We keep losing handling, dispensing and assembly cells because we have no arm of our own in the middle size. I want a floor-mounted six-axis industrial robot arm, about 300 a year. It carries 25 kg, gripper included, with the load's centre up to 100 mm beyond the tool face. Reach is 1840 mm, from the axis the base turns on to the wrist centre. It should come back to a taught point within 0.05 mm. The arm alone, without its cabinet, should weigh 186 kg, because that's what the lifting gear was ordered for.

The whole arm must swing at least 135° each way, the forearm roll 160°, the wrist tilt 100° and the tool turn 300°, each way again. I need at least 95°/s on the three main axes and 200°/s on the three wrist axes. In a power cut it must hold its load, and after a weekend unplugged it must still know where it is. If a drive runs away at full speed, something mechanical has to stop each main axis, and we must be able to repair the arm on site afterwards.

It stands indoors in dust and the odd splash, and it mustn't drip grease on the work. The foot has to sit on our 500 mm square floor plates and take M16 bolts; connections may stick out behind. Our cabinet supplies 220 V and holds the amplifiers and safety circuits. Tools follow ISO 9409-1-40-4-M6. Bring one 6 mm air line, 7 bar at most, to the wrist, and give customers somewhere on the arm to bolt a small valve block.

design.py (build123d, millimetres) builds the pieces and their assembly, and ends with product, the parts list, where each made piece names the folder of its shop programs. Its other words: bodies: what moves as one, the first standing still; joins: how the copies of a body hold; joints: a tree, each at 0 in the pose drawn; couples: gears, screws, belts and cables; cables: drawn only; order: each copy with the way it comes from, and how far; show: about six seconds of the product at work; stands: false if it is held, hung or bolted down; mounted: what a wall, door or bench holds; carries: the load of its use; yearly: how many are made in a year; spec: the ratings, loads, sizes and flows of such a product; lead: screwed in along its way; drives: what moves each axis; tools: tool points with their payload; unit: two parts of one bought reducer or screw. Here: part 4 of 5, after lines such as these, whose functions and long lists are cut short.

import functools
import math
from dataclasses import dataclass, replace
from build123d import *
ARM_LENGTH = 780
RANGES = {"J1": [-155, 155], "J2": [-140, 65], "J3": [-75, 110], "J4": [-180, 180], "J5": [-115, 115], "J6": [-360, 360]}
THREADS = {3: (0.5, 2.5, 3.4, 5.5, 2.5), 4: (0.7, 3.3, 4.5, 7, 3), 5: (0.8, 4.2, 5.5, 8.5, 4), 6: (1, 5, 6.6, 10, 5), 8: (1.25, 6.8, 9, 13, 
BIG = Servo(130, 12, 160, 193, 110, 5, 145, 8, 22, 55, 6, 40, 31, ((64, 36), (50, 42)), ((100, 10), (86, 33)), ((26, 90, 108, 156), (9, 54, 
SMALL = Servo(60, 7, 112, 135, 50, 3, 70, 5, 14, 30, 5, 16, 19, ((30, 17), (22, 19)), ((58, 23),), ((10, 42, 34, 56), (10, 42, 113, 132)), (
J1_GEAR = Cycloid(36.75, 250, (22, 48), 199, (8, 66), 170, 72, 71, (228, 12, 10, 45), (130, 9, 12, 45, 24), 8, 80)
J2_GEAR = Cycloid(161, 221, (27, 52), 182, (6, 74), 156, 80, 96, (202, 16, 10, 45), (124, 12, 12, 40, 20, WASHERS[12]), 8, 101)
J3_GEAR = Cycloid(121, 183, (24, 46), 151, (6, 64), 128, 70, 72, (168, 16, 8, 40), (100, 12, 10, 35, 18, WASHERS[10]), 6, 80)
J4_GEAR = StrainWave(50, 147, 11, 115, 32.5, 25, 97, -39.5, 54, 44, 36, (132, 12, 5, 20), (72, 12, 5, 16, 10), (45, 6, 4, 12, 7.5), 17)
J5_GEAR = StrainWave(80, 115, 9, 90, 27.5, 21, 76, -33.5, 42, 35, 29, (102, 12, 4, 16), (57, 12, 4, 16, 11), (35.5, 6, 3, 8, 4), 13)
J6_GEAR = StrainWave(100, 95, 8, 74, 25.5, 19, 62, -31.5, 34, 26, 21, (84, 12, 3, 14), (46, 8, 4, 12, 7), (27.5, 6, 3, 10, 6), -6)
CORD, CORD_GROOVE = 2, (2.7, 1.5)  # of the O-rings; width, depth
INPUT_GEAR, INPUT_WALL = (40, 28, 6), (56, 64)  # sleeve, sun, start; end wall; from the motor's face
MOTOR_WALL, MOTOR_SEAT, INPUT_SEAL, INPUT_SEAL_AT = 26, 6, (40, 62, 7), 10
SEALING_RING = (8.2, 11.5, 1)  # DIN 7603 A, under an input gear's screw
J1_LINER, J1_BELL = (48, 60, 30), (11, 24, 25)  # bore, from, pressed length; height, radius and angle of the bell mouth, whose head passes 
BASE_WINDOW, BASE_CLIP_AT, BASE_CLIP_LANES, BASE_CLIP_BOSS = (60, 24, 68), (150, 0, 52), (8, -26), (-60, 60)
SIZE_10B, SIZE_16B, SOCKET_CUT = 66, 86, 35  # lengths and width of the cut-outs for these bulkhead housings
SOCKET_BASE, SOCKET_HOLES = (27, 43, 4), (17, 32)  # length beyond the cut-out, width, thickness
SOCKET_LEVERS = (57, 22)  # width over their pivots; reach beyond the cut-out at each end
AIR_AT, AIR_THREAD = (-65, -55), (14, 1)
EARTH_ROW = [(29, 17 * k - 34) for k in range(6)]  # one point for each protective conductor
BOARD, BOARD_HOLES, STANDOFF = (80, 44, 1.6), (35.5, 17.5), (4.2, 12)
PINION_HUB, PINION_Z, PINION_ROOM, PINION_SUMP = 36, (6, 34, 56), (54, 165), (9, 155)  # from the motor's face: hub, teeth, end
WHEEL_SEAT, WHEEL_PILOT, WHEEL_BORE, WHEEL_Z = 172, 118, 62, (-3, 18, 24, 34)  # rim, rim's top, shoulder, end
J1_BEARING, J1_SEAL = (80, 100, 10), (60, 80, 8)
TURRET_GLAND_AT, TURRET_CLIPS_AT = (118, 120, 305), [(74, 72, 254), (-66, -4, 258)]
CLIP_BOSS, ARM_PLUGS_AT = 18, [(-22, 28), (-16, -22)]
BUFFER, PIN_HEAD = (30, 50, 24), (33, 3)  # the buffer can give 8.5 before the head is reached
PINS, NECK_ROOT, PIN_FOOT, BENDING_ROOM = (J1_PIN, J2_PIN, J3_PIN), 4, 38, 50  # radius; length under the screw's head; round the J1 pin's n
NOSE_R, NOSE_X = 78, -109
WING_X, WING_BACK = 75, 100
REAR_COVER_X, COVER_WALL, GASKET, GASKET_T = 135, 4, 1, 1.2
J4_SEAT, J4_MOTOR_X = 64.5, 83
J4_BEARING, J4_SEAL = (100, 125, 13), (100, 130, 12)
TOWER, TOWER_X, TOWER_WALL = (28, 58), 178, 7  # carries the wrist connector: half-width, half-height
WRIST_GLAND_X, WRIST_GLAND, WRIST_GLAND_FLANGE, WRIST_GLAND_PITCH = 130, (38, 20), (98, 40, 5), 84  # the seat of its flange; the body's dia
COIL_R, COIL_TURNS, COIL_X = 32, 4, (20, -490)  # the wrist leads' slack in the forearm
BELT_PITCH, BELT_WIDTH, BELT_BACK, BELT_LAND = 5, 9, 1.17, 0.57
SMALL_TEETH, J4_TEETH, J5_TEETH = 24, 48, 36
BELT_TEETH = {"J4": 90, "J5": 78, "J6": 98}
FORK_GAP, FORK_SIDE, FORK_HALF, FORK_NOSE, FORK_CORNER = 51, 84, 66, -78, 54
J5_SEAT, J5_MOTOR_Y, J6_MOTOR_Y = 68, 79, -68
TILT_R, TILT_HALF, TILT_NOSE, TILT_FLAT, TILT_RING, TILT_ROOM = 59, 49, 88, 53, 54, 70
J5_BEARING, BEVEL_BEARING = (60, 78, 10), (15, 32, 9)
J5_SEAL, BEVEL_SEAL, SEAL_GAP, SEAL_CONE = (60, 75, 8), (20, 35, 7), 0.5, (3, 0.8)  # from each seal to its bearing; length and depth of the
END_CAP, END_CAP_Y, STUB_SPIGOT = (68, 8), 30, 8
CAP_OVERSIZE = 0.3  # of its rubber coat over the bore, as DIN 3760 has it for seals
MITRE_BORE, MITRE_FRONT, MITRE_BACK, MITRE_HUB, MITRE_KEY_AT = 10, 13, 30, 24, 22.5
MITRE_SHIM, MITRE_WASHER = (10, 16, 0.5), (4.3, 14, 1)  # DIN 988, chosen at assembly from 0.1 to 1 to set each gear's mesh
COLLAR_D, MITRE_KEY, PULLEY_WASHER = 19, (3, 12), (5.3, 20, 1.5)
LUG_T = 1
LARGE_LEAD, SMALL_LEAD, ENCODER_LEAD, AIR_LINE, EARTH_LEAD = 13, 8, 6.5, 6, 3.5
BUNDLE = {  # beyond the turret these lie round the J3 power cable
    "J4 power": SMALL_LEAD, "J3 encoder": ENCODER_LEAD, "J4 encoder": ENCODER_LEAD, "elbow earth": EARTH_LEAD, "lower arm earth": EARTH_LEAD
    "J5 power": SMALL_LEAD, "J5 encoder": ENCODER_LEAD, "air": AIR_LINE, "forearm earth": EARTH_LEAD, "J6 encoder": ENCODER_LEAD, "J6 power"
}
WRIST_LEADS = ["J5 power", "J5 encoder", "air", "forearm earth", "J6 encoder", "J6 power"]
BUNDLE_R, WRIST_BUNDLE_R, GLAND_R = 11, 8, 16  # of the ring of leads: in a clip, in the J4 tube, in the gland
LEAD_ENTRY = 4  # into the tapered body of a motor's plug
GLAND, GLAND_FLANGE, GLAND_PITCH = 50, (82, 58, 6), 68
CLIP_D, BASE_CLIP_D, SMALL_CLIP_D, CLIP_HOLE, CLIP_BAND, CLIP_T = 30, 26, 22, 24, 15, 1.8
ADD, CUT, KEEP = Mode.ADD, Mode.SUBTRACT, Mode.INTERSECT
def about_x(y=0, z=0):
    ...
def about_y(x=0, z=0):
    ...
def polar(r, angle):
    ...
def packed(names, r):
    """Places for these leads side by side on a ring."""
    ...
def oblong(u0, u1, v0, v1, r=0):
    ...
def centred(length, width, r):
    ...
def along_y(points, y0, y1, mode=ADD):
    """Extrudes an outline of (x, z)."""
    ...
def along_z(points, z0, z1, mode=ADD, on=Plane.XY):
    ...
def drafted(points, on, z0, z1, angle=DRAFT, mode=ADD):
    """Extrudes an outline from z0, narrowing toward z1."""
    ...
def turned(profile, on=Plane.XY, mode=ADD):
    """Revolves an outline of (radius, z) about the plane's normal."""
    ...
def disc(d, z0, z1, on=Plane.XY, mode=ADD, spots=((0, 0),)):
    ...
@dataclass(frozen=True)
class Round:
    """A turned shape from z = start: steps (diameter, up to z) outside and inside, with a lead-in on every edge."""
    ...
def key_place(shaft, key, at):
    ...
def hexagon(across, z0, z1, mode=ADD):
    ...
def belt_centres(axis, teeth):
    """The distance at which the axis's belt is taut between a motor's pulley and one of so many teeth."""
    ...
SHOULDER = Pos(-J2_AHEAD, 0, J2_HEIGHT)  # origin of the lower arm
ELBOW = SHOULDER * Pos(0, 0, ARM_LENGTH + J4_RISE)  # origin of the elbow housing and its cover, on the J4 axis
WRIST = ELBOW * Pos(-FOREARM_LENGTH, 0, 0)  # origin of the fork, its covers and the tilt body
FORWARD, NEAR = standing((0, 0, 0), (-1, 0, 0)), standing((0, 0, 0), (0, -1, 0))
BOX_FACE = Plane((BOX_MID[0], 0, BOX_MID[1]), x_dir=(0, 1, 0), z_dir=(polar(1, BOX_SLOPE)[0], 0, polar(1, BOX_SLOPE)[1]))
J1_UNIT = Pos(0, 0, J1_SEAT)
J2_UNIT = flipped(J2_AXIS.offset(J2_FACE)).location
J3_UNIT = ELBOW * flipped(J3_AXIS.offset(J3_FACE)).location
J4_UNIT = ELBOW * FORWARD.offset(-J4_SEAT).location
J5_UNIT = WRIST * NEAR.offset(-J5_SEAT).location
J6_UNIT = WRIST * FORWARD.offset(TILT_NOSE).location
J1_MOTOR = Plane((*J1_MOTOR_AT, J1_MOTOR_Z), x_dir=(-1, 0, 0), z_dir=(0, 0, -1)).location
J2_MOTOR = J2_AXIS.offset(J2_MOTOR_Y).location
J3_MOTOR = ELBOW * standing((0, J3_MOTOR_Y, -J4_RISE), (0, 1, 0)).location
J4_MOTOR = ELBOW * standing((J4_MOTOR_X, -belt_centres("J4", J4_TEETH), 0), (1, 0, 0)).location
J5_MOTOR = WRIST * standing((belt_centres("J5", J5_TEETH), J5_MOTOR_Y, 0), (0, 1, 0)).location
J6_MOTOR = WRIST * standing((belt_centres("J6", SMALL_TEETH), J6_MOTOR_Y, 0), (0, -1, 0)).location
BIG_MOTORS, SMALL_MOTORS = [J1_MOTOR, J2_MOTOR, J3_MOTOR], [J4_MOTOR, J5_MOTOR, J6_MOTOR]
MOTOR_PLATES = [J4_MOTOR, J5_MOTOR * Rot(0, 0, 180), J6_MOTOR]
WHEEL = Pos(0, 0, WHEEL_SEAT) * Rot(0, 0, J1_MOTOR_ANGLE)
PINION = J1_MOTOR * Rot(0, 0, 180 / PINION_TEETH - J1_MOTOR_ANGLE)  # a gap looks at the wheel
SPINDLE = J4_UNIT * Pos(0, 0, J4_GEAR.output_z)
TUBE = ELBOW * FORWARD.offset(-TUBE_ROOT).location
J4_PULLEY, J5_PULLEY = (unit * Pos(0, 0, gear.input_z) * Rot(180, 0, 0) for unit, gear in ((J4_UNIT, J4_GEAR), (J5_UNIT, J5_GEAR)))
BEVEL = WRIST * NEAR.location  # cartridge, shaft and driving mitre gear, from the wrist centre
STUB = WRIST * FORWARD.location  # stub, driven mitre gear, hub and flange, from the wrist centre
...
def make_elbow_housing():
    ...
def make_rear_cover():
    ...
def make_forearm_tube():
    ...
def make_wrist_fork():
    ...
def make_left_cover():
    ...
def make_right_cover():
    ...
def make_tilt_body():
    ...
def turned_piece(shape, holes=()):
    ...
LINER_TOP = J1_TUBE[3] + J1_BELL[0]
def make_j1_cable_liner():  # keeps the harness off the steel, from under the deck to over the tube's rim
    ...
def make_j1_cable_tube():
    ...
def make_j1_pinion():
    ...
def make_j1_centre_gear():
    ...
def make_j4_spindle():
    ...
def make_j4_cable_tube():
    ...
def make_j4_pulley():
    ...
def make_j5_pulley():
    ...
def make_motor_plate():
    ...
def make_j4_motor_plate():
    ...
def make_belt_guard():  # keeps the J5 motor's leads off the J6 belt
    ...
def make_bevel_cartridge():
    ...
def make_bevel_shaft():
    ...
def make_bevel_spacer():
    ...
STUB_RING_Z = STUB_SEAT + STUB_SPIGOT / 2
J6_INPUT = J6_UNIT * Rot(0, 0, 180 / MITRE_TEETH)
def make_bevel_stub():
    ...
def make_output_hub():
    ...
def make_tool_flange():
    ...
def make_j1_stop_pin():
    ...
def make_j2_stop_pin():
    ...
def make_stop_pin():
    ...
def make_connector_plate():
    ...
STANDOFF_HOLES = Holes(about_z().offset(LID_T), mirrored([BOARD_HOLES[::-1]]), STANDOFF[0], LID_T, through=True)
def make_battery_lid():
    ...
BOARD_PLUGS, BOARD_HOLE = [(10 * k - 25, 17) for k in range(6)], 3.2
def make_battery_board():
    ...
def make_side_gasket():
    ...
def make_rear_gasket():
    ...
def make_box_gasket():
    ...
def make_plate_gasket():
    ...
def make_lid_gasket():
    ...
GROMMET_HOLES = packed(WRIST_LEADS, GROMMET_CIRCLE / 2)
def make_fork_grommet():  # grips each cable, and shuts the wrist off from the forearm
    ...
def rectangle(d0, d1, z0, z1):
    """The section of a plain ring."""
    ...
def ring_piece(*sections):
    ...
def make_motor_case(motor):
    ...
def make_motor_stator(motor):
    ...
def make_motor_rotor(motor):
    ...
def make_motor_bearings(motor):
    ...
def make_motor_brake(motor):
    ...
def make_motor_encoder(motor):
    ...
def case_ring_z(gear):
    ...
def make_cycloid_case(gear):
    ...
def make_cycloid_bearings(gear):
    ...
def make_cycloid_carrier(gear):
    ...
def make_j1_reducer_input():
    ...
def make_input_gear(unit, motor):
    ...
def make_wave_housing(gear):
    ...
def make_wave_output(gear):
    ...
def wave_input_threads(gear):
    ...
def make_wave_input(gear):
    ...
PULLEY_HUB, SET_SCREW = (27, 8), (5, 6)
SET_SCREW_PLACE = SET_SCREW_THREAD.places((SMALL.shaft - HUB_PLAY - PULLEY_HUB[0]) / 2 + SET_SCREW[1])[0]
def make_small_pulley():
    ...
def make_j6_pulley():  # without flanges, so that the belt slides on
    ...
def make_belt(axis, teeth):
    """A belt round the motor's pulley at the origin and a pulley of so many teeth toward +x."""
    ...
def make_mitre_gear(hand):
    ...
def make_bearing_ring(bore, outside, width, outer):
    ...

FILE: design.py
def make_shaft_seal(bore, outside, width):  # without spring and dust lip
    r, h = bore / 2, (outside - bore) / 2
    body = [(r + a * h, b * width) for a, b in ((0.93, 0), (1, 0.1), (1, 0.9), (0.93, 1), (0.76, 1), (0.72, 0.28))]
    lip = [(r + a * width, b * width) for a, b in ((0.3, 0.28), (0.36, 0.88), (0.23, 0.95), (0, 0.72), (0.2, 0.28), (0.22, 0))]
    return ring_piece(body + lip)


def make_end_cap():
    d, width = END_CAP[0] + CAP_OVERSIZE, END_CAP[1]
    return ring_piece([(0, 0), (d / 2 - 0.5, 0), (d / 2, 0.8), (d / 2, width - 0.8), (d / 2 - 0.5, width), (d / 2 - 2, width), (d / 2 - 2, 1.5), (0, 1.5)])


def make_o_ring(bore):
    with BuildPart() as o_ring:
        Torus((bore + CORD) / 2, CORD / 2)
    return o_ring.part


@functools.cache
def make_cap_screw(d, length):
    pitch, _, _, head, key = THREADS[d]
    with BuildPart() as screw:
        turned([(0, -length), (d / 2 - 0.4 * pitch, -length), (d / 2, 0.4 * pitch - length), (d / 2, 0), (head / 2, 0), (head / 2, 0.9 * d), (head / 2 - 0.1 * d, d), (0, d)])
        hexagon(key, 0.45 * d, d, CUT)
    return screw.part


def make_set_screw():
    d, length = SET_SCREW
    with BuildPart() as screw:
        Round(-length, ((d, 0),)).turn()
        hexagon(d / 2, -d / 2, 0, CUT)
    return screw.part


def make_dowel(d, length):
    return turned_piece(Round(0, ((d, length),)))


def make_key(width, length):
    with BuildPart() as key:
        with BuildSketch():
            SlotOverall(length, width)
        extrude(amount=width)
    return key.part


def make_washer(bore, outside, thickness):
    return ring_piece(rectangle(bore, outside, 0, thickness))


def make_grease_plug():
    with BuildPart() as plug:
        Round(-8, ((10, 0), (14, 3))).turn()
        hexagon(5, -2, 3, CUT)
    return plug.part


GLAND_HOLES, WRIST_SPOTS = {"J3 power": (0, 0), **packed(list(BUNDLE), GLAND_R)}, packed(WRIST_LEADS, WRIST_BUNDLE_R)


def make_cable_gland():  # its two halves and their slit insert are one body
    length, width, foot = GLAND_FLANGE
    with BuildPart() as gland:
        Round(-6, ((GLAND - 0.5, 0), (GLAND + 2, 22))).turn()
        with BuildSketch():
            SlotOverall(length, width, rotation=90)
        extrude(amount=foot)
        for name, spot in GLAND_HOLES.items():
            disc(BUNDLE.get(name, LARGE_LEAD), -6, 22, mode=CUT, spots=[spot])
        GLAND_SCREWS.seen_from(TURRET_GLAND).clearance().cut()
    return gland.part


def make_wrist_gland():  # its two halves and their slit insert are one body
    (d, depth), (length, width, foot) = WRIST_GLAND, WRIST_GLAND_FLANGE
    with BuildPart() as gland:
        Round(foot - depth, ((d, 0),)).turn()
        with BuildSketch():
            SlotOverall(length, width, rotation=90)
        extrude(amount=foot)
        for name, (u, v) in WRIST_SPOTS.items():
            disc(BUNDLE[name], foot - depth, foot, mode=CUT, spots=[(u, -v)])
        WRIST_GLAND_SCREWS.seen_from(WRIST_GLAND_PLACE).clearance().cut()
    return gland.part


def make_air_union():
    with BuildPart() as union:
        Round(-22, ((11, -17), (AIR_THREAD[0], 0), (12, 12), (10, 14))).turn()
        hexagon(17, 0, 5)
        disc(6, -22, 14, mode=CUT)
    return union.part


def make_cable_clip(d):
    r, half = d / 2 + CLIP_T, CLIP_BAND / 2
    with BuildPart() as clip:
        disc(2 * r, -half, half, about_y(0, r))
        along_z([(0, -half), (CLIP_HOLE + half, -half, 6), (CLIP_HOLE + half, half, 6), (0, half)], 0, CLIP_T)
        disc(d, -half, half, about_y(0, r), CUT)
        clip_screw(Location()).clearance().cut()
    return clip.part


SOCKET_DEPTH, SOCKET_TOP, PLUG_TOP = 15, 27, 84


def make_socket(length, contacts, rows, key):  # its two locking levers are closed, and one body with it
    (beyond, width, foot), (over, reach), columns = SOCKET_BASE, SOCKET_LEVERS, math.ceil(contacts / rows)
    pivot, end = length / 2 - 12, length / 2 + reach
    with BuildPart() as socket:
        along_z(centred(length + beyond, width, 4), 0, foot)
        along_z(centred(length + 7, width, 4), foot, SOCKET_TOP)
        along_z(centred(length, SOCKET_CUT + 2, 2), 12, SOCKET_TOP, CUT)
        along_z(centred(length - 2, SOCKET_CUT - 1, 3), -SOCKET_DEPTH, 22)
        along_z(oblong(key - 3, key + 3, 13.5, 20), 12, 22, CUT)  # only its own plug's key goes in
        disc(2.5, 14, 22, mode=CUT, spots=[((length - 14) * (k // rows / (columns - 1) - 0.5), 23 * (k % rows) / (rows - 1) - 13) for k in range(contacts)])
        for way in (1, -1):
            lever = [(way * u, z, r) for u, z, r in ((pivot - 6, 9, 4), (pivot + 8, 9, 4), (end, 24, 3), (end, 35, 3), (pivot - 6, 44, 5))]
            along_y(oblong(way * (end - 6), way * (end - 1), 25, 34, 2), -over / 2 + 3, over / 2 - 3)
            for side in (1, -1):
                along_y(lever, side * (width / 2 + 2), side * (over / 2 - 2))
                disc(7, side * (width / 2 - 1), side * over / 2, about_y(way * pivot, 15))
        socket_screws(Location(), length).clearance().cut()
    return socket.part


def make_wrist_plug():
    with BuildPart() as plug:
        drafted(centred(SIZE_10B + 7, SOCKET_BASE[1], 4), Plane.XY, SOCKET_TOP, PLUG_TOP - 12)
        along_z(centred(SIZE_10B - 0.6, SOCKET_CUT + 1.4, 2), 22, SOCKET_TOP)
        disc(SOCKET_BASE[1] - 5, PLUG_TOP - 12, PLUG_TOP)
    return plug.part


def make_earth_terminal():
    with BuildPart() as terminal:
        along_z(oblong(-5, 5, -5, 14, 4), 0, LUG_T)
        disc(5, 9, 19, about_y(0, 2.5))
        disc(5.3, 0, LUG_T, mode=CUT)
    return terminal.part


# ---- Screws by their work
SCREWS = {
    "Box screw": [BOX_SCREWS],
    "Panel screw": [PANEL_SCREWS],
    "Socket screw": SOCKET_SCREWS,
    "Gland screw": [GLAND_SCREWS, WRIST_GLAND_SCREWS],
    "Earth screw": EARTH_SCREWS,
    "Bonding screw": BONDING_SCREWS,
    "Lid screw": [LID_SCREWS],
    "Board screw": [BOARD_SCREWS],
    "Clip screw": [clip_screw(place) for place in CLIPS.values()],
    "Stop screw": [stop_screw(place, pin) for place, pin in zip(STOPS, PINS)],
    "J1 case screw": [case_screws(J1_GEAR, J1_UNIT)],
    "J2 case screw": [case_screws(J2_GEAR, J2_UNIT)],
    "J3 case screw": [case_screws(J3_GEAR, J3_UNIT)],
    "J1 carrier screw": [carrier_screws(J1_GEAR, J1_UNIT)],
    "J2 carrier screw": [carrier_screws(J2_GEAR, J2_UNIT)],
    "J3 carrier screw": [carrier_screws(J3_GEAR, J3_UNIT)],
    "Centre gear screw": [WHEEL_SCREWS],
    "Pinion screw": [PINION_SCREW],
    "Input gear screw": INPUT_SCREWS,
    "Large motor screw": [motor_screws(BIG, place) for place in BIG_MOTORS],
    "Small motor screw": [motor_screws(SMALL, place) for place in MOTOR_PLATES],
    "Motor plate screw": [plate_screws(place) for place in MOTOR_PLATES],
    "J4 housing screw": [flange_screws(J4_GEAR, J4_UNIT)],
    "J5 housing screw": [flange_screws(J5_GEAR, J5_UNIT)],
    "J6 housing screw": [flange_screws(J6_GEAR, J6_UNIT, 1)],
    "J4 output screw": [output_screws(J4_GEAR, J4_UNIT)],
    "J5 output screw": [output_screws(J5_GEAR, J5_UNIT)],
    "J6 output screw": [output_screws(J6_GEAR, J6_UNIT)],
    "J4 input screw": [input_screws(J4_GEAR, J4_UNIT)],
    "J5 input screw": [input_screws(J5_GEAR, J5_UNIT)],
    "J6 input screw": [input_screws(J6_GEAR, J6_INPUT)],
    "Rear cover screw": [REAR_SCREWS],
    "Forearm screw": [ROOT_SCREWS],
    "Fork screw": [FORK_SCREWS],
    "Side cover screw": [cover_screws(-1), cover_screws(1)],
    "Cartridge screw": [CARTRIDGE_SCREWS],
    "Guard screw": [GUARD_SCREWS],
    "Mitre screw": MITRE_SCREWS,
    "Pulley screw": [PULLEY_SCREW],
    "Flange screw": [FLANGE_SCREWS],
}


def screws(name):
    return [place * make_cap_screw(joint.d, joint.length) for joint in SCREWS[name] for place in joint.places()]


def washers(*names):
    return [place * make_washer(*joint.washer) for name in names for joint in SCREWS[name] for place in joint.washer_places()]


def clips(name, d):
    return each(make_cable_clip(d), [place for copy, place in CLIPS.items() if copy.startswith(name)])


def each(piece, places):
    return [place * piece for place in places]


def lifted(place, z):
    return place * Pos(0, 0, z)

BIG_ROTORS = [PINION, J2_MOTOR, J3_MOTOR]
J6_PULLEY = lifted(BEVEL, -J6_MOTOR_Y)
MITRES = [BEVEL, STUB_GEAR]
RING_BORE = -2 * CORD_GROOVE[1]  # of an O-ring, beside its spigot
J1_BEARING_AT, J4_BEARING_AT, J5_BEARING_AT = lifted(WHEEL, WHEEL_Z[2]), ELBOW * FORWARD.offset(-NOSE_X - J4_NOSE_DEPTH).location, lifted(BEVEL, TILT_HALF - J5_BEARING[2])
GASKET_SQUEEZE = (GASKET_T - GASKET) / 2
GREASE_PORTS = [link * port.places()[0] for link, port in (  # J1 in and out, J2 and J3 on the motor's side, J2 and J3 behind the carrier, the mitre gears' bath
    (Location(), J1_INLET[0]), (Location(), J1_OUTLET[0]), *[(Location(), port) for port, _ in J2_PLUGS], (ELBOW, J3_PLUG), *[(SHOULDER, port) for port, _ in ARM_PLUGS], *[(WRIST, port) for port, _ in TILT_PLUGS],
)]

if __name__ == "__main__":
    assembly = Compound(children=[
        make_base(),  # Base-1
        make_connector_box(),  # Connector box-1
        BOX_SCREWS.face.offset(-GASKET_SQUEEZE).location * make_box_gasket(),  # Box gasket-1
        BOX_FACE.offset(-GASKET_SQUEEZE).location * make_plate_gasket(),  # Plate gasket-1
        PANEL * make_connector_plate(),  # Connector plate-1
        lifted(LID_PLACE, -GASKET - GASKET_SQUEEZE) * make_lid_gasket(),  # Lid gasket-1
        LID_PLACE * make_battery_lid(),  # Battery lid-1
        BOARD_PLACE * make_battery_board(),  # Battery board-1
        make_j1_cable_tube(),  # J1 cable tube-1
        make_j1_cable_liner(),  # J1 cable liner-1
        make_turret(),  # Turret-1
        WHEEL * make_j1_centre_gear(),  # J1 centre gear-1
        PINION * make_j1_pinion(),  # J1 pinion-1
        SHOULDER * make_lower_arm(),  # Lower arm-1
        ELBOW * make_elbow_housing(),  # Elbow housing-1
        ELBOW * make_rear_cover(),  # Rear cover-1
        ELBOW * about_x().offset(WING_BACK - GASKET_SQUEEZE).location * make_rear_gasket(),  # Rear gasket-1
        SPINDLE * make_j4_spindle(),  # J4 spindle-1
        SPINDLE * make_j4_cable_tube(),  # J4 cable tube-1
        J4_PULLEY * make_j4_pulley(),  # J4 pulley-1
        TUBE * make_forearm_tube(),  # Forearm tube-1
        WRIST * make_wrist_fork(),  # Wrist fork-1
        WRIST * make_left_cover(),  # Left cover-1
        WRIST * make_right_cover(),  # Right cover-1
        *each(make_side_gasket(), [lifted(BEVEL, z - GASKET_SQUEEZE) for z in (FORK_SIDE, -FORK_SIDE - GASKET)]),  # Side gasket
        WRIST * make_tilt_body(),  # Tilt body-1
        J5_PULLEY * make_j5_pulley(),  # J5 pulley-1
        MOTOR_PLATES[0] * make_j4_motor_plate(),  # J4 motor plate-1
        *each(make_motor_plate(), MOTOR_PLATES[1:]),  # Motor plate
        GROMMET * make_fork_grommet(),  # Fork grommet-1
        GUARD_PLACE * make_belt_guard(),  # Belt guard-1
        BEVEL * make_bevel_cartridge(),  # Bevel cartridge-1
        BEVEL * make_bevel_shaft(),  # Bevel shaft-1
        BEVEL * make_bevel_spacer(),  # Bevel spacer-1
        STUB_GEAR * make_bevel_stub(),  # Bevel stub-1
        STUB * make_output_hub(),  # Output hub-1
        STUB * make_tool_flange(),  # Tool flange-1
        STOPS[0] * make_j1_stop_pin(),  # J1 stop pin-1
        STOPS[1] * make_j2_stop_pin(),  # J2 stop pin-1
        STOPS[2] * make_stop_pin(),  # Stop pin-1
        *each(make_motor_case(BIG), BIG_MOTORS),  # Large motor case
        *each(make_motor_stator(BIG), BIG_MOTORS),  # Large motor stator
        *each(make_motor_rotor(BIG), BIG_ROTORS),  # Large motor rotor
        *each(make_motor_bearings(BIG), BIG_MOTORS),  # Large motor bearings
        *each(make_motor_brake(BIG), BIG_MOTORS),  # Large motor brake
        *each(make_motor_encoder(BIG), BIG_MOTORS),  # Large motor encoder
        *each(make_motor_case(SMALL), SMALL_MOTORS),  # Small motor case
        *each(make_motor_stator(SMALL), SMALL_MOTORS),  # Small motor stator
        *each(make_motor_rotor(SMALL), SMALL_MOTORS),  # Small motor rotor
        *each(make_motor_bearings(SMALL), SMALL_MOTORS),  # Small motor bearings
        *each(make_motor_brake(SMALL), SMALL_MOTORS),  # Small motor brake
        *each(make_motor_encoder(SMALL), SMALL_MOTORS),  # Small motor encoder
        J1_UNIT * make_cycloid_case(J1_GEAR),  # J1 reducer case-1
        J1_UNIT * make_cycloid_bearings(J1_GEAR),  # J1 reducer bearings-1
        J1_UNIT * make_cycloid_carrier(J1_GEAR),  # J1 reducer carrier-1
        WHEEL * make_j1_reducer_input(),  # J1 reducer input-1
        J2_UNIT * make_cycloid_case(J2_GEAR),  # J2 reducer case-1
        J2_UNIT * make_cycloid_bearings(J2_GEAR),  # J2 reducer bearings-1
        J2_UNIT * make_cycloid_carrier(J2_GEAR),  # J2 reducer carrier-1
        J2_MOTOR * make_input_gear(J2_UNIT, J2_MOTOR),  # J2 reducer input-1
        J3_UNIT * make_cycloid_case(J3_GEAR),  # J3 reducer case-1
        J3_UNIT * make_cycloid_bearings(J3_GEAR),  # J3 reducer bearings-1
        J3_UNIT * make_cycloid_carrier(J3_GEAR),  # J3 reducer carrier-1
        J3_MOTOR * make_input_gear(J3_UNIT, J3_MOTOR),  # J3 reducer input-1
        J4_UNIT * make_wave_housing(J4_GEAR),  # J4 reducer housing-1
        J4_UNIT * make_wave_output(J4_GEAR),  # J4 reducer output-1
        J4_UNIT * make_wave_input(J4_GEAR),  # J4 reducer input-1
        J5_UNIT * make_wave_housing(J5_GEAR),  # J5 reducer housing-1
        J5_UNIT * make_wave_output(J5_GEAR),  # J5 reducer output-1
        J5_UNIT * make_wave_input(J5_GEAR),  # J5 reducer input-1
        J6_UNIT * make_wave_housing(J6_GEAR),  # J6 reducer housing-1
        J6_UNIT * make_wave_output(J6_GEAR),  # J6 reducer output-1
        J6_INPUT * make_wave_input(J6_GEAR),  # J6 reducer input-1
        J4_MOTOR * make_belt("J4", J4_TEETH),  # J4 belt-1
        J5_MOTOR * make_belt("J5", J5_TEETH),  # J5 belt-1
        J6_MOTOR * Rot(0, 0, 180) * make_belt("J6", SMALL_TEETH),  # J6 belt-1
        *each(make_small_pulley(), SMALL_MOTORS),  # Small pulley
        *each(make_set_screw(), [place * SET_SCREW_PLACE for place in SMALL_MOTORS]),  # Set screw
        J6_PULLEY * make_j6_pulley(),  # J6 pulley-1
        lifted(J6_PULLEY, SMALL.shaft_end) * make_washer(*PULLEY_WASHER),  # Pulley washer-1
        MITRES[0] * make_mitre_gear(1),  # Mitre gear-1
        MITRES[1] * make_mitre_gear(-1),  # Driven mitre gear-1
        *each(make_washer(*MITRE_SHIM), [lifted(place, MITRE_BACK) for place in MITRES]),  # Mitre shim
        *each(make_key(BIG.key, BIG.key_length), [place * key_place(BIG.shaft, BIG.key, BIG.key_at).location for place in BIG_ROTORS]),  # Large key
        *each(make_key(SMALL.key, SMALL.key_length), [place * key_place(SMALL.shaft, SMALL.key, SMALL.key_at).location for place in (*SMALL_MOTORS, J6_PULLEY)]),  # Pulley key
        *each(make_key(*MITRE_KEY), [place * key_place(MITRE_BORE, MITRE_KEY[0], MITRE_KEY_AT).location for place in MITRES]),  # Mitre key
        lifted(PINION, PINION_Z[2]) * make_washer(9, 28, 3),  # Pinion washer-1
        *each(make_washer(*MITRE_WASHER), [lifted(place, MITRE_FRONT - MITRE_WASHER[2]) for place in MITRES]),  # Mitre washer
        *each(make_washer(*SEALING_RING), [lifted(place, INPUT_WALL[1]) for place in BIG_MOTORS[1:]]),  # Sealing ring
        J1_BEARING_AT * make_bearing_ring(*J1_BEARING, outer=True),  # J1 bearing outer-1
        J1_BEARING_AT * make_bearing_ring(*J1_BEARING, outer=False),  # J1 bearing inner-1
        J4_BEARING_AT * make_bearing_ring(*J4_BEARING, outer=True),  # J4 bearing outer-1
        J4_BEARING_AT * make_bearing_ring(*J4_BEARING, outer=False),  # J4 bearing inner-1
        J5_BEARING_AT * make_bearing_ring(*J5_BEARING, outer=True),  # J5 bearing outer-1
        J5_BEARING_AT * make_bearing_ring(*J5_BEARING, outer=False),  # J5 bearing inner-1
        *each(make_bearing_ring(*BEVEL_BEARING, outer=True), [lifted(BEVEL, z) for z in BEVEL_SEATS]),  # Bevel bearing outer
        *each(make_bearing_ring(*BEVEL_BEARING, outer=False), [lifted(BEVEL, z) for z in BEVEL_SEATS]),  # Bevel bearing inner
        lifted(J1_BEARING_AT, J1_BEARING[2] + 1 + J1_SEAL[2]) * Rot(180, 0, 0) * make_shaft_seal(*J1_SEAL),  # J1 seal-1
        *each(make_shaft_seal(*INPUT_SEAL), [lifted(place, INPUT_SEAL_AT) for place in BIG_MOTORS[1:]]),  # Input seal
        lifted(J4_BEARING_AT, J4_NOSE_DEPTH) * Rot(180, 0, 0) * make_shaft_seal(*J4_SEAL),  # J4 seal-1
        lifted(J5_BEARING_AT, -SEAL_GAP) * Rot(180, 0, 0) * make_shaft_seal(*J5_SEAL),  # J5 seal-1
        lifted(BEVEL, BEVEL_SEATS[0] - SEAL_GAP) * Rot(180, 0, 0) * make_shaft_seal(*BEVEL_SEAL),  # Bevel seal-1
        lifted(BEVEL, END_CAP[1] - END_CAP_Y) * Rot(180, 0, 0) * make_end_cap(),  # End cap-1
        lifted(STUB, STUB_RING_Z) * make_o_ring(J6_GEAR.bore + RING_BORE),  # Stub ring-1
        lifted(J1_UNIT, case_ring_z(J1_GEAR)) * make_o_ring(J1_GEAR.pilot + RING_BORE),  # J1 case ring-1
        lifted(J2_UNIT, case_ring_z(J2_GEAR)) * make_o_ring(J2_GEAR.pilot + RING_BORE),  # J2 case ring-1
        lifted(J3_UNIT, case_ring_z(J3_GEAR)) * make_o_ring(J3_GEAR.pilot + RING_BORE),  # J3 case ring-1
        lifted(J4_UNIT, J4_GEAR.ring_z) * make_o_ring(J4_GEAR.body + RING_BORE),  # J4 case ring-1
        lifted(J5_UNIT, J5_GEAR.ring_z) * make_o_ring(J5_GEAR.body + RING_BORE),  # J5 case ring-1
        lifted(J6_UNIT, J6_GEAR.ring_z) * make_o_ring(J6_GEAR.body + RING_BORE),  # J6 case ring-1
        lifted(J1_UNIT, CORD_GROOVE[1] - CORD / 2) * make_o_ring(J1_GEAR.face_ring),  # J1 face ring-1
        lifted(J2_UNIT, CORD_GROOVE[1] - CORD / 2) * make_o_ring(J2_GEAR.face_ring),  # J2 face ring-1
        lifted(J3_UNIT, CORD_GROOVE[1] - CORD / 2) * make_o_ring(J3_GEAR.face_ring),  # J3 face ring-1
        *each(make_o_ring(BIG.pilot + RING_BORE), [lifted(place, BIG.pilot_h / 2) for place in BIG_MOTORS]),  # Motor ring
        *each(make_dowel(8, 18), [hole.places(-hole.depth)[0] for hole in (carrier_dowel(J1_GEAR, J1_UNIT), carrier_dowel(J2_GEAR, J2_UNIT))]),  # Large dowel
        *each(make_dowel(6, 14), [hole.places(-hole.depth)[0] for hole in (carrier_dowel(J3_GEAR, J3_UNIT), ROOT_DOWEL, FORK_DOWEL)]),  # Dowel
        FLANGE_DOWEL.places(-FLANGE_DOWEL.depth)[0] * make_dowel(FLANGE_DOWEL.d, 10),  # Flange dowel-1
        *each(make_washer(*BUFFER), STOPS),  # Stop buffer
        *each(make_grease_plug(), GREASE_PORTS),  # Grease plug
        TURRET_GLAND * make_cable_gland(),  # Cable gland-1
        WRIST_GLAND_PLACE * make_wrist_gland(),  # Wrist gland-1
        *each(make_air_union(), AIR_PORTS),  # Air union
        *clips("Cable clip", CLIP_D),  # Cable clip
        *clips("Base cable clip", BASE_CLIP_D),  # Base cable clip
        *clips("Small cable clip", SMALL_CLIP_D),  # Small cable clip
        SOCKET_PLACES[0] * make_socket(SIZE_16B, 33, 3, -20),  # Power socket-1
        SOCKET_PLACES[1] * make_socket(SIZE_10B, 51, 6, 20),  # Signal socket-1
        SOCKET_PLACES[2] * make_socket(SIZE_10B, 30, 5, 0),  # Wrist socket-1
        SOCKET_PLACES[2] * make_wrist_plug(),  # Wrist plug-1
        *each(make_washer(3, *STANDOFF), [LID_PLACE * place * Rot(180, 0, 0) for place in STANDOFF_HOLES.places()]),  # Standoff
        *each(make_earth_terminal(), [*PLATE_STUDS, *EARTH_STUDS.values()]),  # Earth terminal
        *washers("Earth screw", "Bonding screw"),  # Lock washer
        *washers("J2 carrier screw"),  # J2 carrier washer
        *washers("J3 carrier screw"),  # J3 carrier washer
        *screws("Box screw"),  # Box screw
        *screws("Panel screw"),  # Panel screw
        *screws("Socket screw"),  # Socket screw
        *screws("Gland screw"),  # Gland screw
        *screws("Earth screw"),  # Earth screw
        *screws("Bonding screw"),  # Bonding screw
        *screws("Lid screw"),  # Lid screw
        *screws("Board screw"),  # Board screw
        *screws("Clip screw"),  # Clip screw
        *screws("Stop screw"),  # Stop screw
        *screws("J1 case screw"),  # J1 case screw
        *screws("J2 case screw"),  # J2 case screw
        *screws("J3 case screw"),  # J3 case screw
        *screws("J1 carrier screw"),  # J1 carrier screw
        *screws("J2 carrier screw"),  # J2 carrier screw
        *screws("J3 carrier screw"),  # J3 carrier screw
        *screws("Centre gear screw"),  # Centre gear screw
        *screws("Pinion screw"),  # Pinion screw
        *screws("Input gear screw"),  # Input gear screw
        *screws("Large motor screw"),  # Large motor screw
        *screws("Small motor screw"),  # Small motor screw
        *screws("Motor plate screw"),  # Motor plate screw
        *screws("J4 housing screw"),  # J4 housing screw
        *screws("J5 housing screw"),  # J5 housing screw
        *screws("J6 housing screw"),  # J6 housing screw
        *screws("J4 output screw"),  # J4 output screw
        *screws("J5 output screw"),  # J5 output screw
        *screws("J6 output screw"),  # J6 output screw
        *screws("J4 input screw"),  # J4 input screw
        *screws("J5 input screw"),  # J5 input screw
        *screws("J6 input screw"),  # J6 input screw
        *screws("Rear cover screw"),  # Rear cover screw
        *screws("Forearm screw"),  # Forearm screw
        *screws("Fork screw"),  # Fork screw
        *screws("Side cover screw"),  # Side cover screw
        *screws("Cartridge screw"),  # Cartridge screw
        *screws("Guard screw"),  # Guard screw
        *screws("Mitre screw"),  # Mitre screw
        *screws("Pulley screw"),  # Pulley screw
        *screws("Flange screw"),  # Flange screw
    ])


# ---- The product
def copies(*names):
    """A copy by its own name; every copy of a screw by the screw's name, or those of its n-th joint by (name, n)."""
    out = []
    for name in names:
        name, only = name if isinstance(name, tuple) else (name, None)
        joints = [n for n, joint in enumerate(SCREWS.get(name, ()), 1) for _ in joint.spots]
        out += [f"{name}-{k}" for k, n in enumerate(joints, 1) if only in (None, n)] if joints else [name if name[-1].isdigit() else f"{name}-1"]
    return out


def made(name, material, finish):
    return {name: {"folder": name.lower().replace(" ", "_"), "material": material, "finish": finish}}


def bought(name, material, finish, grams, *threads):
    return {"bought": name, "material": material, "finish": finish, "grams": grams, **({"threads": [thread for some in threads for thread in some]} if threads else {})}


def male(d, pitch, length):
    return [{"male": True, "d": d, "pitch": pitch, "from": [0, 0, 0], "to": [0, 0, -length]}]


def motor_pieces(size, name, grams, *threads):
    case, stator, rotor, bearings, brake, encoder = grams
    return {
        f"{size} motor case": bought(name, "aluminium", PAINT, case),
        f"{size} motor stator": bought(name, "electrical steel and copper", "copper", stator),
        f"{size} motor rotor": bought(name, "steel", "bright steel", rotor, *threads),
        f"{size} motor bearings": bought(name, "bearing steel", "ground steel", bearings),
        f"{size} motor brake": bought(name, "steel", "blackened steel", brake),
        f"{size} motor encoder": bought(name, "FR4 and plastic", "green plastic", encoder),
    }


def cycloid_pieces(axis, gear, rated, grams, *input_threads):
    name = f"cycloidal reducer, two-stage, {gear.ratio} to 1, {rated} N m, flange {gear.flange_d}"
    return {
        f"{axis} reducer case": bought(name, "alloy steel", "grey steel", grams[0]),
        f"{axis} reducer bearings": bought(name, "bearing steel", "ground steel", grams[1]),
        f"{axis} reducer carrier": bought(name, "alloy steel", "bright steel", grams[2], carrier_screws(gear).tapped().threads()),
        f"{axis} reducer input": bought(name, "alloy steel", "bright steel", grams[3], *input_threads),
        f"{axis} case ring": {"bought": f"ORING {gear.pilot + RING_BORE:g}x{CORD}"},
        f"{axis} face ring": {"bought": f"ORING {gear.face_ring}x{CORD}"},
    }


def wave_pieces(axis, gear, size, rated, grams, finish="grey steel"):
    name = f"strain wave reducer with O-ring groove, size {size}, hollow shaft {gear.bore}, {gear.ratio} to 1, {rated} N m"
    return {
        f"{axis} reducer housing": bought(name, "alloy steel", finish, grams[0]),
        f"{axis} reducer output": bought(name, "bearing steel", "bright steel", grams[1], output_screws(gear).tapped().threads()),
        f"{axis} reducer input": bought(name, "alloy steel", "bright steel", grams[2], wave_input_threads(gear).threads()),
        f"{axis} case ring": {"bought": f"ORING {gear.body + RING_BORE:g}x{CORD}"},
        f"{axis} belt": {**bought(f"timing belt round-tooth 5 mm, 9 wide, endless, {BELT_PITCH * BELT_TEETH[axis]} long, {BELT_TEETH[axis]} teeth", "rubber", "black rubber", round(BELT_TEETH[axis] / 6.5)), "flexible": True},
    }


def bearing_pieces(axis, size, outer, inner):
    name = "thin section ball bearing {} x {} x {}, radial, sealed".format(*size)
    return {f"{axis} bearing outer": bought(name, "bearing steel", "ground steel", outer), f"{axis} bearing inner": bought(name, "bearing steel", "ground steel", inner)}


def seal_piece(size, grams, compound="NBR"):
    return bought("rotary shaft seal {} x {} x {}, type AS with dust lip, {}".format(*size, compound.lower()), f"rubber {compound}", "black rubber", grams)


def key_piece(width, length):
    return bought(f"parallel key DIN6885 A {width} x {width} x {length}, steel C45", "steel C45", "bright steel", round(width * width * length / 132, 1))


def motor(size, k, *parts):
    return [f"{size} motor {part}-{k}" for part in parts or ("case", "stator", "bearings", "brake", "encoder")]


def way(place, sign=1):
    return [round(sign * value, 6) for value in Plane(place).z_dir]


def hinge(name, on, moves, place, axis):
    return {"name": name, "type": "hinge", "on": on, "moves": moves, "at": list(place.position), "axis": axis, **({"range": RANGES[name]} if name in RANGES else {})}


def put(direction, travel, *names):
    return {"put": [name for some in names for name in ([some] if str(some).startswith("@") else copies(some))], "from": direction, "travel": travel}


def first(*names):
    return {"put": copies(*names)}


def drive_in(name, n=1, travel=None):
    """The screws of one joint go in along their own axes."""
    joint = SCREWS[name][n - 1]
    return put(way(joint.face.location), travel or joint.length + 30, (name, n))


def stretched(name):  # an O-ring is stretched into its groove, or laid in it with grease
    return {"put": copies(name), "in_place": "opened"}


def group(name, *steps):
    return {"group": name, "steps": list(steps)}


def across(place):
    return [round(value, 6) for value in Plane(place).x_dir]


def large_motor(k):
    return [first(*motor("Large", k), *motor("Large", k, "rotor")), stretched(f"Motor ring-{k}"), put(across(BIG_ROTORS[k - 1]), 20, f"Large key-{k}")]


def pulley_on(k):
    place = SMALL_MOTORS[k - 1]
    return [put(across(place), 20, f"Pulley key-{k}"), put(way(place), 30, f"Small pulley-{k}"), put(way(place * SET_SCREW_PLACE), 15, f"Set screw-{k}")]


def belt_motor(k):
    """A small motor gets its plate and pulley on the bench, has its leads plugged in, and drops through its window."""
    place, name = SMALL_MOTORS[k - 1], f"J{k + 3} motor"
    bench = group(name, first(*motor("Small", k), *motor("Small", k, "rotor")), put(way(place), 40, ("J4 motor plate", "Motor plate-1", "Motor plate-2")[k - 1]), drive_in("Small motor screw", k, 130), *pulley_on(k))
    belt = {"put": copies(f"J{k + 3} belt"), "in_place": "wound"}  # endless: it slides onto the unflanged pulley while the motor is loose, and the motor is then drawn back
    return [bench, put(way(place), 170, f"@{name}"), drive_in("Motor plate screw", k), belt]


def input_motor(k):
    """A large motor gets its reducer's input gear on the bench, and goes in through the seal."""
    place, name = BIG_MOTORS[k - 1], f"J{k} motor"
    bench = group(name, *large_motor(k), put(way(place), 60, f"J{k} reducer input"), put(way(place), 70, f"Sealing ring-{k - 1}"), drive_in("Input gear screw", k - 1, 100))
    return [put(way(place, -1), 160, f"Input seal-{k - 1}"), bench, put(way(place, -1), 260, f"@{name}"), drive_in("Large motor screw", k, 200)]


def cycloid(axis, *more):
    return [first(*[f"{axis} reducer {part}" for part in ("case", "bearings", "carrier", *more)]), stretched(f"{axis} case ring"), stretched(f"{axis} face ring")]


def wave(axis):
    return [first(*[f"{axis} reducer {part}" for part in ("housing", "output", "input")]), stretched(f"{axis} case ring")]


STOP_PINS = copies("J1 stop pin", "J2 stop pin", "Stop pin")


def stop(k):
    place, pin, buffer = STOPS[k - 1], PINS[k - 1], f"Stop buffer-{k}"
    bench = group(f"stop {k}", first(STOP_PINS[k - 1]), put(way(place), 40, buffer))
    return [bench, put(way(place), 10 - pin.foot, f"@stop {k}"), drive_in("Stop screw", k, 150)]


def with_screw(name):
    """A clip and its screw."""
    return name, ("Clip screw", list(CLIPS).index(name) + 1)


def clip(name, travel=120):
    return [put(way(CLIPS[name]), travel, name), drive_in(*with_screw(name)[1], travel)]


def earth_point(link):
    """The lug, washer and screw of a link's stud."""
    n = list(EARTH_STUDS).index(link) + 1
    return f"Earth terminal-{n + len(EARTH_ROW)}", f"Lock washer-{n + len(EARTH_ROW)}", ("Bonding screw", n)


def bond(link):
    lug, washer, screw = earth_point(link)
    return [put(way(EARTH_STUDS[link]), 30, lug), put(way(EARTH_STUDS[link]), 30, washer), drive_in(*screw)]


def numbered(name, count):
    return [f"{name}-{k}" for k in range(1, count + 1)]


def carrier_washers(axis):
    return numbered(f"{axis} carrier washer", len(SCREWS[f"{axis} carrier screw"][0].spots))


def plugs(*numbers):
    return [put(way(GREASE_PORTS[k - 1]), 20, f"Grease plug-{k}") for k in numbers]


def mitre_seat(k):
    return [put(way(MITRES[k - 1], -1), 40, f"Mitre shim-{k}"), put(across(MITRES[k - 1]), 20, f"Mitre key-{k}")]


def mitre_on(k, gear):
    place = MITRES[k - 1]
    return [put(way(place, -1), 40, gear), put(way(place, -1), 20, f"Mitre washer-{k}"), drive_in("Mitre screw", k)]


PAINT = "#a3aee6 paint"
X, Y, Z, AHEAD, LEFT, DOWN = [1, 0, 0], [0, 1, 0], [0, 0, 1], [-1, 0, 0], [0, -1, 0], [0, 0, -1]
OUT, IN = way(BOX_FACE.location), way(BOX_FACE.location, -1)


def lane(route, spot):
    """One cable's way in a bundle that runs from the turret's gland: the same offset from the route's middle all along."""
    side, before, through = Vector(X), Vector(Y), []
    for body, at, heading in route:
        heading = Vector(heading).normalized()
        if before.cross(heading).length > 1e-6:
            side = side.rotate(Axis((0, 0, 0), before.cross(heading)), before.get_angle(heading))
        through.append((body, Vector(at) + side * spot[0] + heading.cross(side) * spot[1], heading))
        before = heading
    return through


def on(body, place, *points):
    """Points and headings given in a link's or unit's own frame."""
    return [(body, (place * Pos(at)).position, (place * Pos(heading)).position - place.position) for at, heading in points]


def cable(d, finish, through):
    return {"d": d, "finish": finish, "through": [[body, [round(v, 2) for v in at], [round(v, 3) for v in heading]] for body, at, heading in through]}


def in_clip(body, name, d, heading, spot=(0, 0)):
    return on(body, CLIPS[name], ((spot[0], 0, d / 2 + CLIP_T + spot[1]), heading))


def up_the_tube(x, y):
    return on("base", Location(), ((x, y, J1_LINER[1] + 6), Z)) + on("turret", Location(), ((x, y, LINER_TOP), Z))


def goose_neck(x, y, lean, top, width):
    """Up the J1 liner, over toward the near wall in a free arch at x = lean, and down again."""
    r = width / 2
    return up_the_tube(x, y) + on("turret", Location(), *[((lean, y - r + polar(r, angle)[0], top - r + polar(r, angle)[1]), (0, *polar(1, angle + 90))) for angle in range(0, 181, 45)])


# The main bundle's middle. It leaves the lower arm on the J2 and J3 axes, and crosses the arm's plane above the elbow, where the arm never comes
ARM_LANES = [floor + CLIP_BOSS + CLIP_D / 2 + CLIP_T for floor in ARM_FLOORS]
TO_GLAND = [
    *on("base", Location(), ((204, BASE_CLIP_LANES[0] - 1, 48), (-1, 0.1, -0.35))), *in_clip("base", "Cable clip-1", CLIP_D, LEFT), *on("base", Location(), ((50, 5, 22), AHEAD), ((19, 4, 35), (-1, 0, 1))),
    *goose_neck(6, 4, 14, 384, 88),
    *on("turret", Location(), ((19, -84, 305), (0.25, 0, -1)), ((42, -80, 271), (0.8, 0.2, -0.6)), ((84, -60, 266), (0.85, 0.45, 0.35)), ((139, -26, 300), (0.5, 0.8, 0.3)), ((140, 36, 306), (-0.45, 1, 0))),
]

TO_SHOULDER = [
    *on("turret", Location(), ((TURRET_GLAND_AT[0], 200, TURRET_GLAND_AT[2]), Y), ((-30, 350, 330), (-1, 0.1, 0.25))),
    *on("lower arm", SHOULDER, ((0, ARM_LANES[0] + 90, -52), LEFT), ((0, ARM_LANES[0] + 52, -52), LEFT)),
]
TO_ELBOW = [
    *TO_SHOULDER,
    *on("lower arm", SHOULDER, ((0, ARM_LANES[0], 0), Z), ((0, 205, 380), Z), ((0, ARM_LANES[1], ARM_LENGTH - 70), Z), ((0, ARM_LANES[1], ARM_LENGTH), Z), ((0, ARM_LANES[1] + 46, ARM_LENGTH + 45), Y)),
    *on("elbow", ELBOW, ((75, 298, -150), (1, 0.3, 0)), ((152, 306, -75), (0, -0.1, 1)), ((108, 255, 5), (-0.65, -0.7, 0.35)), ((46, 160, 40), (-0.1, -1, 0.15))),
    *in_clip("elbow", "Cable clip-4", CLIP_D, LEFT),
]
TO_BLOCK = [*TO_ELBOW, *on("elbow", ELBOW, ((108, 107, 50), X), ((168, 88, -8), (0.15, -0.3, -1)), ((150, 66, -92), (-0.6, -0.3, -0.75)))]
TO_PLUG = [*TO_ELBOW, *on("elbow", ELBOW, ((108, 107, 50), X), ((TOWER_X + 93, 92, 25), (1, -0.1, -0.2)), ((TOWER_X + 137, 46, 10), (0, -1, -0.2)))]
SPOTS = {"J3 power": (0, 0), **packed(list(BUNDLE), BUNDLE_R)}


def bundled(name, route):
    """A lead's way from the base's neck through the turret's gland and along this route."""
    gland = on("turret", TURRET_GLAND, *[((*GLAND_HOLES[name], z), Z) for z in (-8, 24)])
    return lane(TO_GLAND[::-1], SPOTS[name])[::-1] + gland + lane(route, SPOTS[name])


def to_wrist_plug(name):
    return bundled(name, TO_PLUG) + on("elbow", SOCKET_PLACES[2], *[((*WRIST_SPOTS[name], z), DOWN) for z in (PLUG_TOP + 6, PLUG_TOP)])


def from_wrist_socket(name):
    """From the wrist gland through J4 to the fork's grommet. Between the two the lead lies in a loose coil, which takes up the twist and lets the rear cover be drawn off."""
    spot, axis, (near, far), steps = WRIST_SPOTS[name], ELBOW * about_x().location, COIL_X, 4 * COIL_TURNS
    start = on("elbow", axis, *[((*spot, x), DOWN) for x in (TOWER_X - SOCKET_DEPTH, J4_SEAT + 50)])
    rise, coil = (far - near) / steps, []
    for k in range(1, steps):
        angle, r = math.degrees(math.atan2(spot[1], spot[0])) + 90 * k, COIL_R - 16 * (k == 1) - 6 * (k in (2, steps - 1))
        coil.append(((*polar(r, angle), near + k * rise), (*polar(r * math.pi / 2, angle + 90), rise)))
    return start + on("forearm", axis, ((*spot, near + 20), DOWN), *coil) + on("forearm", GROMMET, *[((*GROMMET_HOLES[name], z), DOWN) for z in (6, -4)])


def from_socket(n, k):
    """From a contact of the power (0) or the signal (1) socket."""
    u, v = [((-8, 8), (-30, -8), (14, 0), (28, -6), (32, 6), (38, -4))[k], (10 * k - 26, 0)][n]
    return on("base", SOCKET_PLACES[n], ((u, v, -SOCKET_DEPTH), DOWN))


def to_large_motor(body, place, n, side=1):
    """Into the terminal box, or past it to the encoder's socket."""
    (width, height, start, _), (half, top, near, far) = BIG.plugs
    if n == 0:
        return on(body, place, ((0, height - 13, -start - LEAD_ENTRY), DOWN))
    return on(body, place, *[((side * (width + 6), height - 16, z), DOWN) for z in (-start, -start - 30)], ((side * (half - LEAD_ENTRY), top - 6, -(near + far) / 2), (-side, -0.6, 0)))


def to_small_motor(body, place, n, side):
    """From the motor's tail: the power cable passes beside the encoder's plug."""
    width, height, _, end = SMALL.plugs[n]
    past = [((side * (width + 4.5), height - 5, -z), Z) for z in (SMALL.length - 6, SMALL.plugs[1][2])] * (n == 0)
    return on(body, place, *past, ((side * 5 * (n == 0), height - 5, LEAD_ENTRY - end), Z))


def pair_spot(n):
    """A large power cable and its encoder cable in a small clip."""
    return 0, (LARGE_LEAD - SMALL_CLIP_D, SMALL_CLIP_D - ENCODER_LEAD - 5)[n] / 2


J1_LANES = {  # beside the main bundle: two points under the deck; the place in the liner and the arch over it
    "J1 power": ((40, -29, 23), (7, -21, 36), (-6, -14.5, -19, 384, 84)),
    "J1 encoder": ((54, -25, 37), (19, -20, 46), (8, -16.5, -7, 398, 80)),
    "J2 power": ((32, -16, 19), (-2, -7, 32), (-15.5, -0.5, -36, 440, 92)),
    "J2 encoder": ((34, -13, 7), (-2, 3, 20), (-13, 13, -50, 446, 98)),
}


def motor_ways(k, n):
    """The ways of a motor's power (0) or encoder (1) cable; those of J5 and J6 are parted by the wrist connector."""
    name, start, here = f"J{k + 1} {('power', 'encoder')[n]}", from_socket(n, k), Location()
    if k < 2:  # through a clip of their own on each side of J1
        spot = polar((BASE_CLIP_D - (LARGE_LEAD, ENCODER_LEAD + 2)[n]) / 2, 180 * k - 90 * n)
        y, z = BASE_CLIP_LANES[1] - spot[0], BASE_CLIP_AT[2] - BASE_CLIP_D / 2 - CLIP_T - spot[1]
        start += on("base", here, ((204, y - 6, z + 8), (-1, 0.25, -0.15))) + in_clip("base", "Base cable clip-1", BASE_CLIP_D, Y, spot)
        low, rising, arch = J1_LANES[name]
        start += on("base", here, (low, (-1, 0.1 + 0.2 * k, 0)), (rising, (-1, 0.25 + 0.35 * k, 1))) + goose_neck(*arch)
    if k == 0:
        floor = ((-19 + 12 * n, -98 + 2 * n, 279), DOWN), ((-7 + 12 * n, -93 - 2 * n, 246), (0.6, 0.3, -0.7)), ((24 + 10 * n, -72 - 4 * n, 232 + 3 * n), (0.65, 0.75, 0)), ((54 + 10 * n, -18 - 2 * n, 238 + 10 * n), (0.35, 0.9, 0.2))
        turn = on("turret", here, *floor) + in_clip("turret", "Small cable clip-1", SMALL_CLIP_D, Y, pair_spot(n))
        return [start + turn + on("turret", here, ((72, 135, 264 + 11 * n), Y), ((33 + 18 * n, 180 - 6 * n, 280 + 14 * n), (-1, 0.2, 0.5 + 0.6 * n))) + to_large_motor("turret", J1_MOTOR, n, -1)]
    if k == 1:
        floor = ((-35 - 13 * n, -92 + 7 * n, 314 + 10 * n), DOWN), ((-33 - 12 * n, -80 + 5 * n, 282 + 10 * n), (0.05, 0.7, -0.7)), ((-34 - 10 * n, -46 + 4 * n, 268 + 11 * n), (-0.15, 1, -0.1))
        turn = on("turret", here, *floor) + in_clip("turret", "Small cable clip-2", SMALL_CLIP_D, Y, pair_spot(n)) + on("turret", here, ((-108 + 4 * n, 2, 282 + 12 * n), (-0.8, -0.1, 0.6)), ((-143 + 8 * n, -16, 325 + 11 * n), (-0.6, -0.4, 0.7)))
        return [start + turn + to_large_motor("turret", J2_MOTOR, n)]
    if k < 4:
        spot = [[(0, -4.5), (6.5, 3)], [(0, 6.5), (-6.5, 3)]][k - 2][n]
        start += bundled(name, TO_BLOCK) + in_clip("elbow", "Small cable clip-3", SMALL_CLIP_D, LEFT, spot)
    if k == 2:
        return [start + on("elbow", ELBOW, ((45 + 8 * n, -70, -84 - 2 * n), (-0.7, -0.65, 0.3))) + to_large_motor("elbow", J3_MOTOR, n, -1)]
    if k == 3:
        tail, motor_y = J4_MOTOR_X - SMALL.length, -belt_centres("J4", J4_TEETH)
        under = ((78 - 9 * n, -70, -116), (-0.4, -1, 0.2)), ((38, -97 + 8 * n, -72), (-0.6, -0.15, 0.8)), ((tail, -94 + 6 * n, -16), (-1, 0, 0.4))
        return [start + on("elbow", ELBOW, *under, ((tail - 36 + 5 * n, motor_y + 30 - 9 * n, 12), (0, -0.5, 0.8))) + to_small_motor("elbow", J4_MOTOR, n, 1)]
    # Each lead is plugged in outside the window; its spare length then lies in a loop in the hand hole opposite, that of J5 behind the belt guard
    place, side = SMALL_MOTORS[k - 3], (-1, 1)[k - 4]
    x, tail = side * (14.5, 0)[n], -SMALL.length
    loop = on("forearm", place, *[((x, v + polar(25, angle)[0], tail + 6 + polar(25, angle)[1]), (0, *polar(1, angle + 90))) for v, angle in ((-14, 180), (-14, 225), (-14, 270), (12, 270), (12, 315))])
    floor = on("forearm", WRIST, ((238, (12, 24, -8, -20)[2 * (k - 4) + n], -36), AHEAD))
    return [start + to_wrist_plug(name), from_wrist_socket(name) + floor + loop + to_small_motor("forearm", place, n, side)]


def from_stud(k):
    return on("base", PLATE_STUDS[k], ((0, 19, 2.5), Y), ((0, 30, 14), Z))


def to_stud(link):
    return on(link, EARTH_STUDS[link], ((0, 24, 2.5), LEFT), ((0, 19, 2.5), LEFT))


TURRET_EARTH_WAY = [  # held with the J1 cables on each side of the joint
    *on("base", Location(), ((240, 22, 36), (-1, -0.8, 0)), ((196, -17, 53), (-1, -0.2, -0.3))), *in_clip("base", "Base cable clip-1", BASE_CLIP_D, Y, polar(11, -128)),
    *on("base", Location(), ((34, -14, 39), AHEAD)), *up_the_tube(16.5, -14),
    *on("turret", Location(), ((18, -14, 310), (0.1, 0, 1)), ((52, 10, 372), (0.6, 0.6, 0.5)), ((76, 62, 378), (0.1, 1, -0.3)), ((77, 98, 318), DOWN), ((78, 98, 287), DOWN)),
    *in_clip("turret", "Small cable clip-1", SMALL_CLIP_D, LEFT, (6, 4.5)), *on("turret", Location(), ((79, 8, 256), (-0.1, -1, -0.7))),
]
EARTH_WAYS = [
    on("base", SOCKET_PLACES[0], ((-38, -10, -SOCKET_DEPTH), DOWN), ((-46, -30, -42), (-0.4, -1, 0))) + on("base", PLATE_STUDS[0], ((0, 30, 14), DOWN), ((0, 19, 2.5), LEFT)),
    from_stud(1) + TURRET_EARTH_WAY + to_stud("turret"),
    from_stud(2) + bundled("elbow earth", TO_BLOCK) + on("elbow", ELBOW, ((98, 16, -150), (-0.5, -0.1, -1))) + to_stud("elbow"),
    from_stud(3) + to_wrist_plug("forearm earth"),
    from_wrist_socket("forearm earth") + on("forearm", WRIST, ((238, 32, -34), (-1, 0.5, -0.1)), ((204, 66, -36), (-0.3, 1, 0.1))) + to_stud("forearm"),
    from_stud(4) + bundled("lower arm earth", TO_SHOULDER) + to_stud("lower arm"),
    from_stud(5) + on("base", Location(), ((210, 38, 62), (-1, 0.4, -0.4))) + to_stud("base"),
]

CELL_BOW = [(-88, -8, -22, AHEAD), (-102, -8, -38, DOWN), (-86, -4, -52, X), (0, 46, -36, X), (40, 20, -36, (0.6, -1, 0))]  # the battery leads' slack lets the lid be held 100 off the plate for a change of cell

# Electrics; the amplifiers, the contactors and the two-channel emergency stop that cuts them stand in the cabinet.
# Motor rails: six amplifiers on 220 V, through the power socket. J1 to J3 take 14 A rated and 37 A at peak torque, limited to 40 A, in 4 x 2.5 mm2 on 40 A contacts; J4 to J6 2.8 A and 8.4 A in 4 x 0.5 mm2 on 10 A contacts.
# Brake rail: 24 V, 4 A, from the cabinet's brake outputs, a pair in each power cable, 12 of the power socket's 24 small contacts beside 9 for J4 to J6; 0.9 A for a large motor, 0.3 A for a small one. Without it the brakes close.
# Encoder rail: 5 V, 0.15 A each, from the amplifiers through the signal socket, with a data pair, a battery pair and a thermistor pair in each encoder cable: 8 cores, and 48 of the socket's 51 contacts.
# Thermistors: one in each motor's winding, brought out at its encoder plug, on that pair to its amplifier's PTC input.
# Back-up rail: 3.6 V, under 1 mA, from the cell on the battery board behind a resistor that holds a short circuit to 36 mA, one lead from each of its plugs to that encoder's contacts in the signal socket.
# Earth: a core in each power cable; a lead from the power socket to the connector plate, and one from a point of its own there to each link that holds a cable.
# Screens: every motor and encoder cable has one, clamped to the frame of its socket and to its motor's plug.
# Air: 7 bar at most, from the plate's union to the fork's.
# Wrist connector: it parts the J5 and J6 cables (10 of 12 power and 16 of 17 signal contacts), their earth and the air behind the J4 pulley. The wrist gland holds every lead 18 ahead of the contacts.
# For a change of the J4 belt the rear cover is drawn off on the leads' slack, the gland is opened, and the insert comes out of the cover and passes through the belt.
# Twist: between its clamps every screened cable has at least 865 free at J1 and 1000 at J4, so that neither gives it more than 180 degrees a metre.
# Each amplifier limits its motor's current, and trips on overload and on the motor's thermistor; the cabinet's breaker guards the supply.
CABLES = [
    *[cable(LARGE_LEAD if k < 3 else SMALL_LEAD, "black rubber", through) for k in range(6) for through in motor_ways(k, 0)],
    *[cable(ENCODER_LEAD, "black rubber", through) for k in range(6) for through in motor_ways(k, 1)],
    *[cable(2, "red plastic", on("base", BOARD_PLACE, ((*spot, BOARD[2] + 7), Z)) + on("base", PANEL, *[((u, v + 3 * k, z), heading) for u, v, z, heading in CELL_BOW]) + on("base", SOCKET_PLACES[1], ((10 * k - 26, 11, -SOCKET_DEPTH), Z))) for k, spot in enumerate(BOARD_PLUGS)],
    *[cable(EARTH_LEAD, "green plastic", through) for through in EARTH_WAYS],
    cable(AIR_LINE, "blue plastic", on("base", AIR_PORTS[0], ((0, 0, -22), DOWN)) + on("base", Location(), ((266, -56, 48), (-0.5, 0.3, 0.8)), ((238, -26, 68), (-0.7, 0.7, 0))) + to_wrist_plug("air")),
    cable(AIR_LINE, "blue plastic", from_wrist_socket("air") + on("forearm", AIR_PORTS[1], ((0, 0, -22), Z))),
]
PEAK_TORQUES = (2450, 3060, 1500)  # J1 to J3

product = {
    "name": "Six-axis industrial robot arm, 25 kg, 1840 mm",
    "yearly": 300,
    "pieces": {
        **made("Base", "ductile iron", PAINT),
        **made("Connector box", "aluminium A356", PAINT),
        **made("Box gasket", "rubber NBR", "black rubber"),
        **made("Plate gasket", "rubber NBR", "black rubber"),
        **made("Connector plate", "aluminium 5052-H32", PAINT),
        **made("Lid gasket", "rubber NBR", "black rubber"),
        **made("Battery lid", "aluminium 5052-H32", PAINT),
        **made("Battery board", "FR4", "green plastic"),
        **made("J1 cable tube", "steel C45", "bright steel"),
        **made("J1 cable liner", "acetal (POM)", "white plastic"),
        **made("Turret", "aluminium A356", PAINT),
        **made("J1 centre gear", "case-hardening steel 16MnCr5", "ground steel"),
        **made("J1 pinion", "case-hardening steel 16MnCr5", "ground steel"),
        **made("Lower arm", "aluminium A356", PAINT),
        **made("Elbow housing", "aluminium A356", PAINT),
        **made("Rear cover", "aluminium A356", PAINT),
        **made("Rear gasket", "rubber NBR", "black rubber"),
        **made("J4 spindle", "ductile iron", "bright steel"),
        **made("J4 cable tube", "aluminium 6061-T6", "aluminium"),
        **made("J4 pulley", "aluminium 6061-T6", "aluminium"),
        **made("Forearm tube", "aluminium A356", PAINT),
        **made("Wrist fork", "aluminium A356", PAINT),
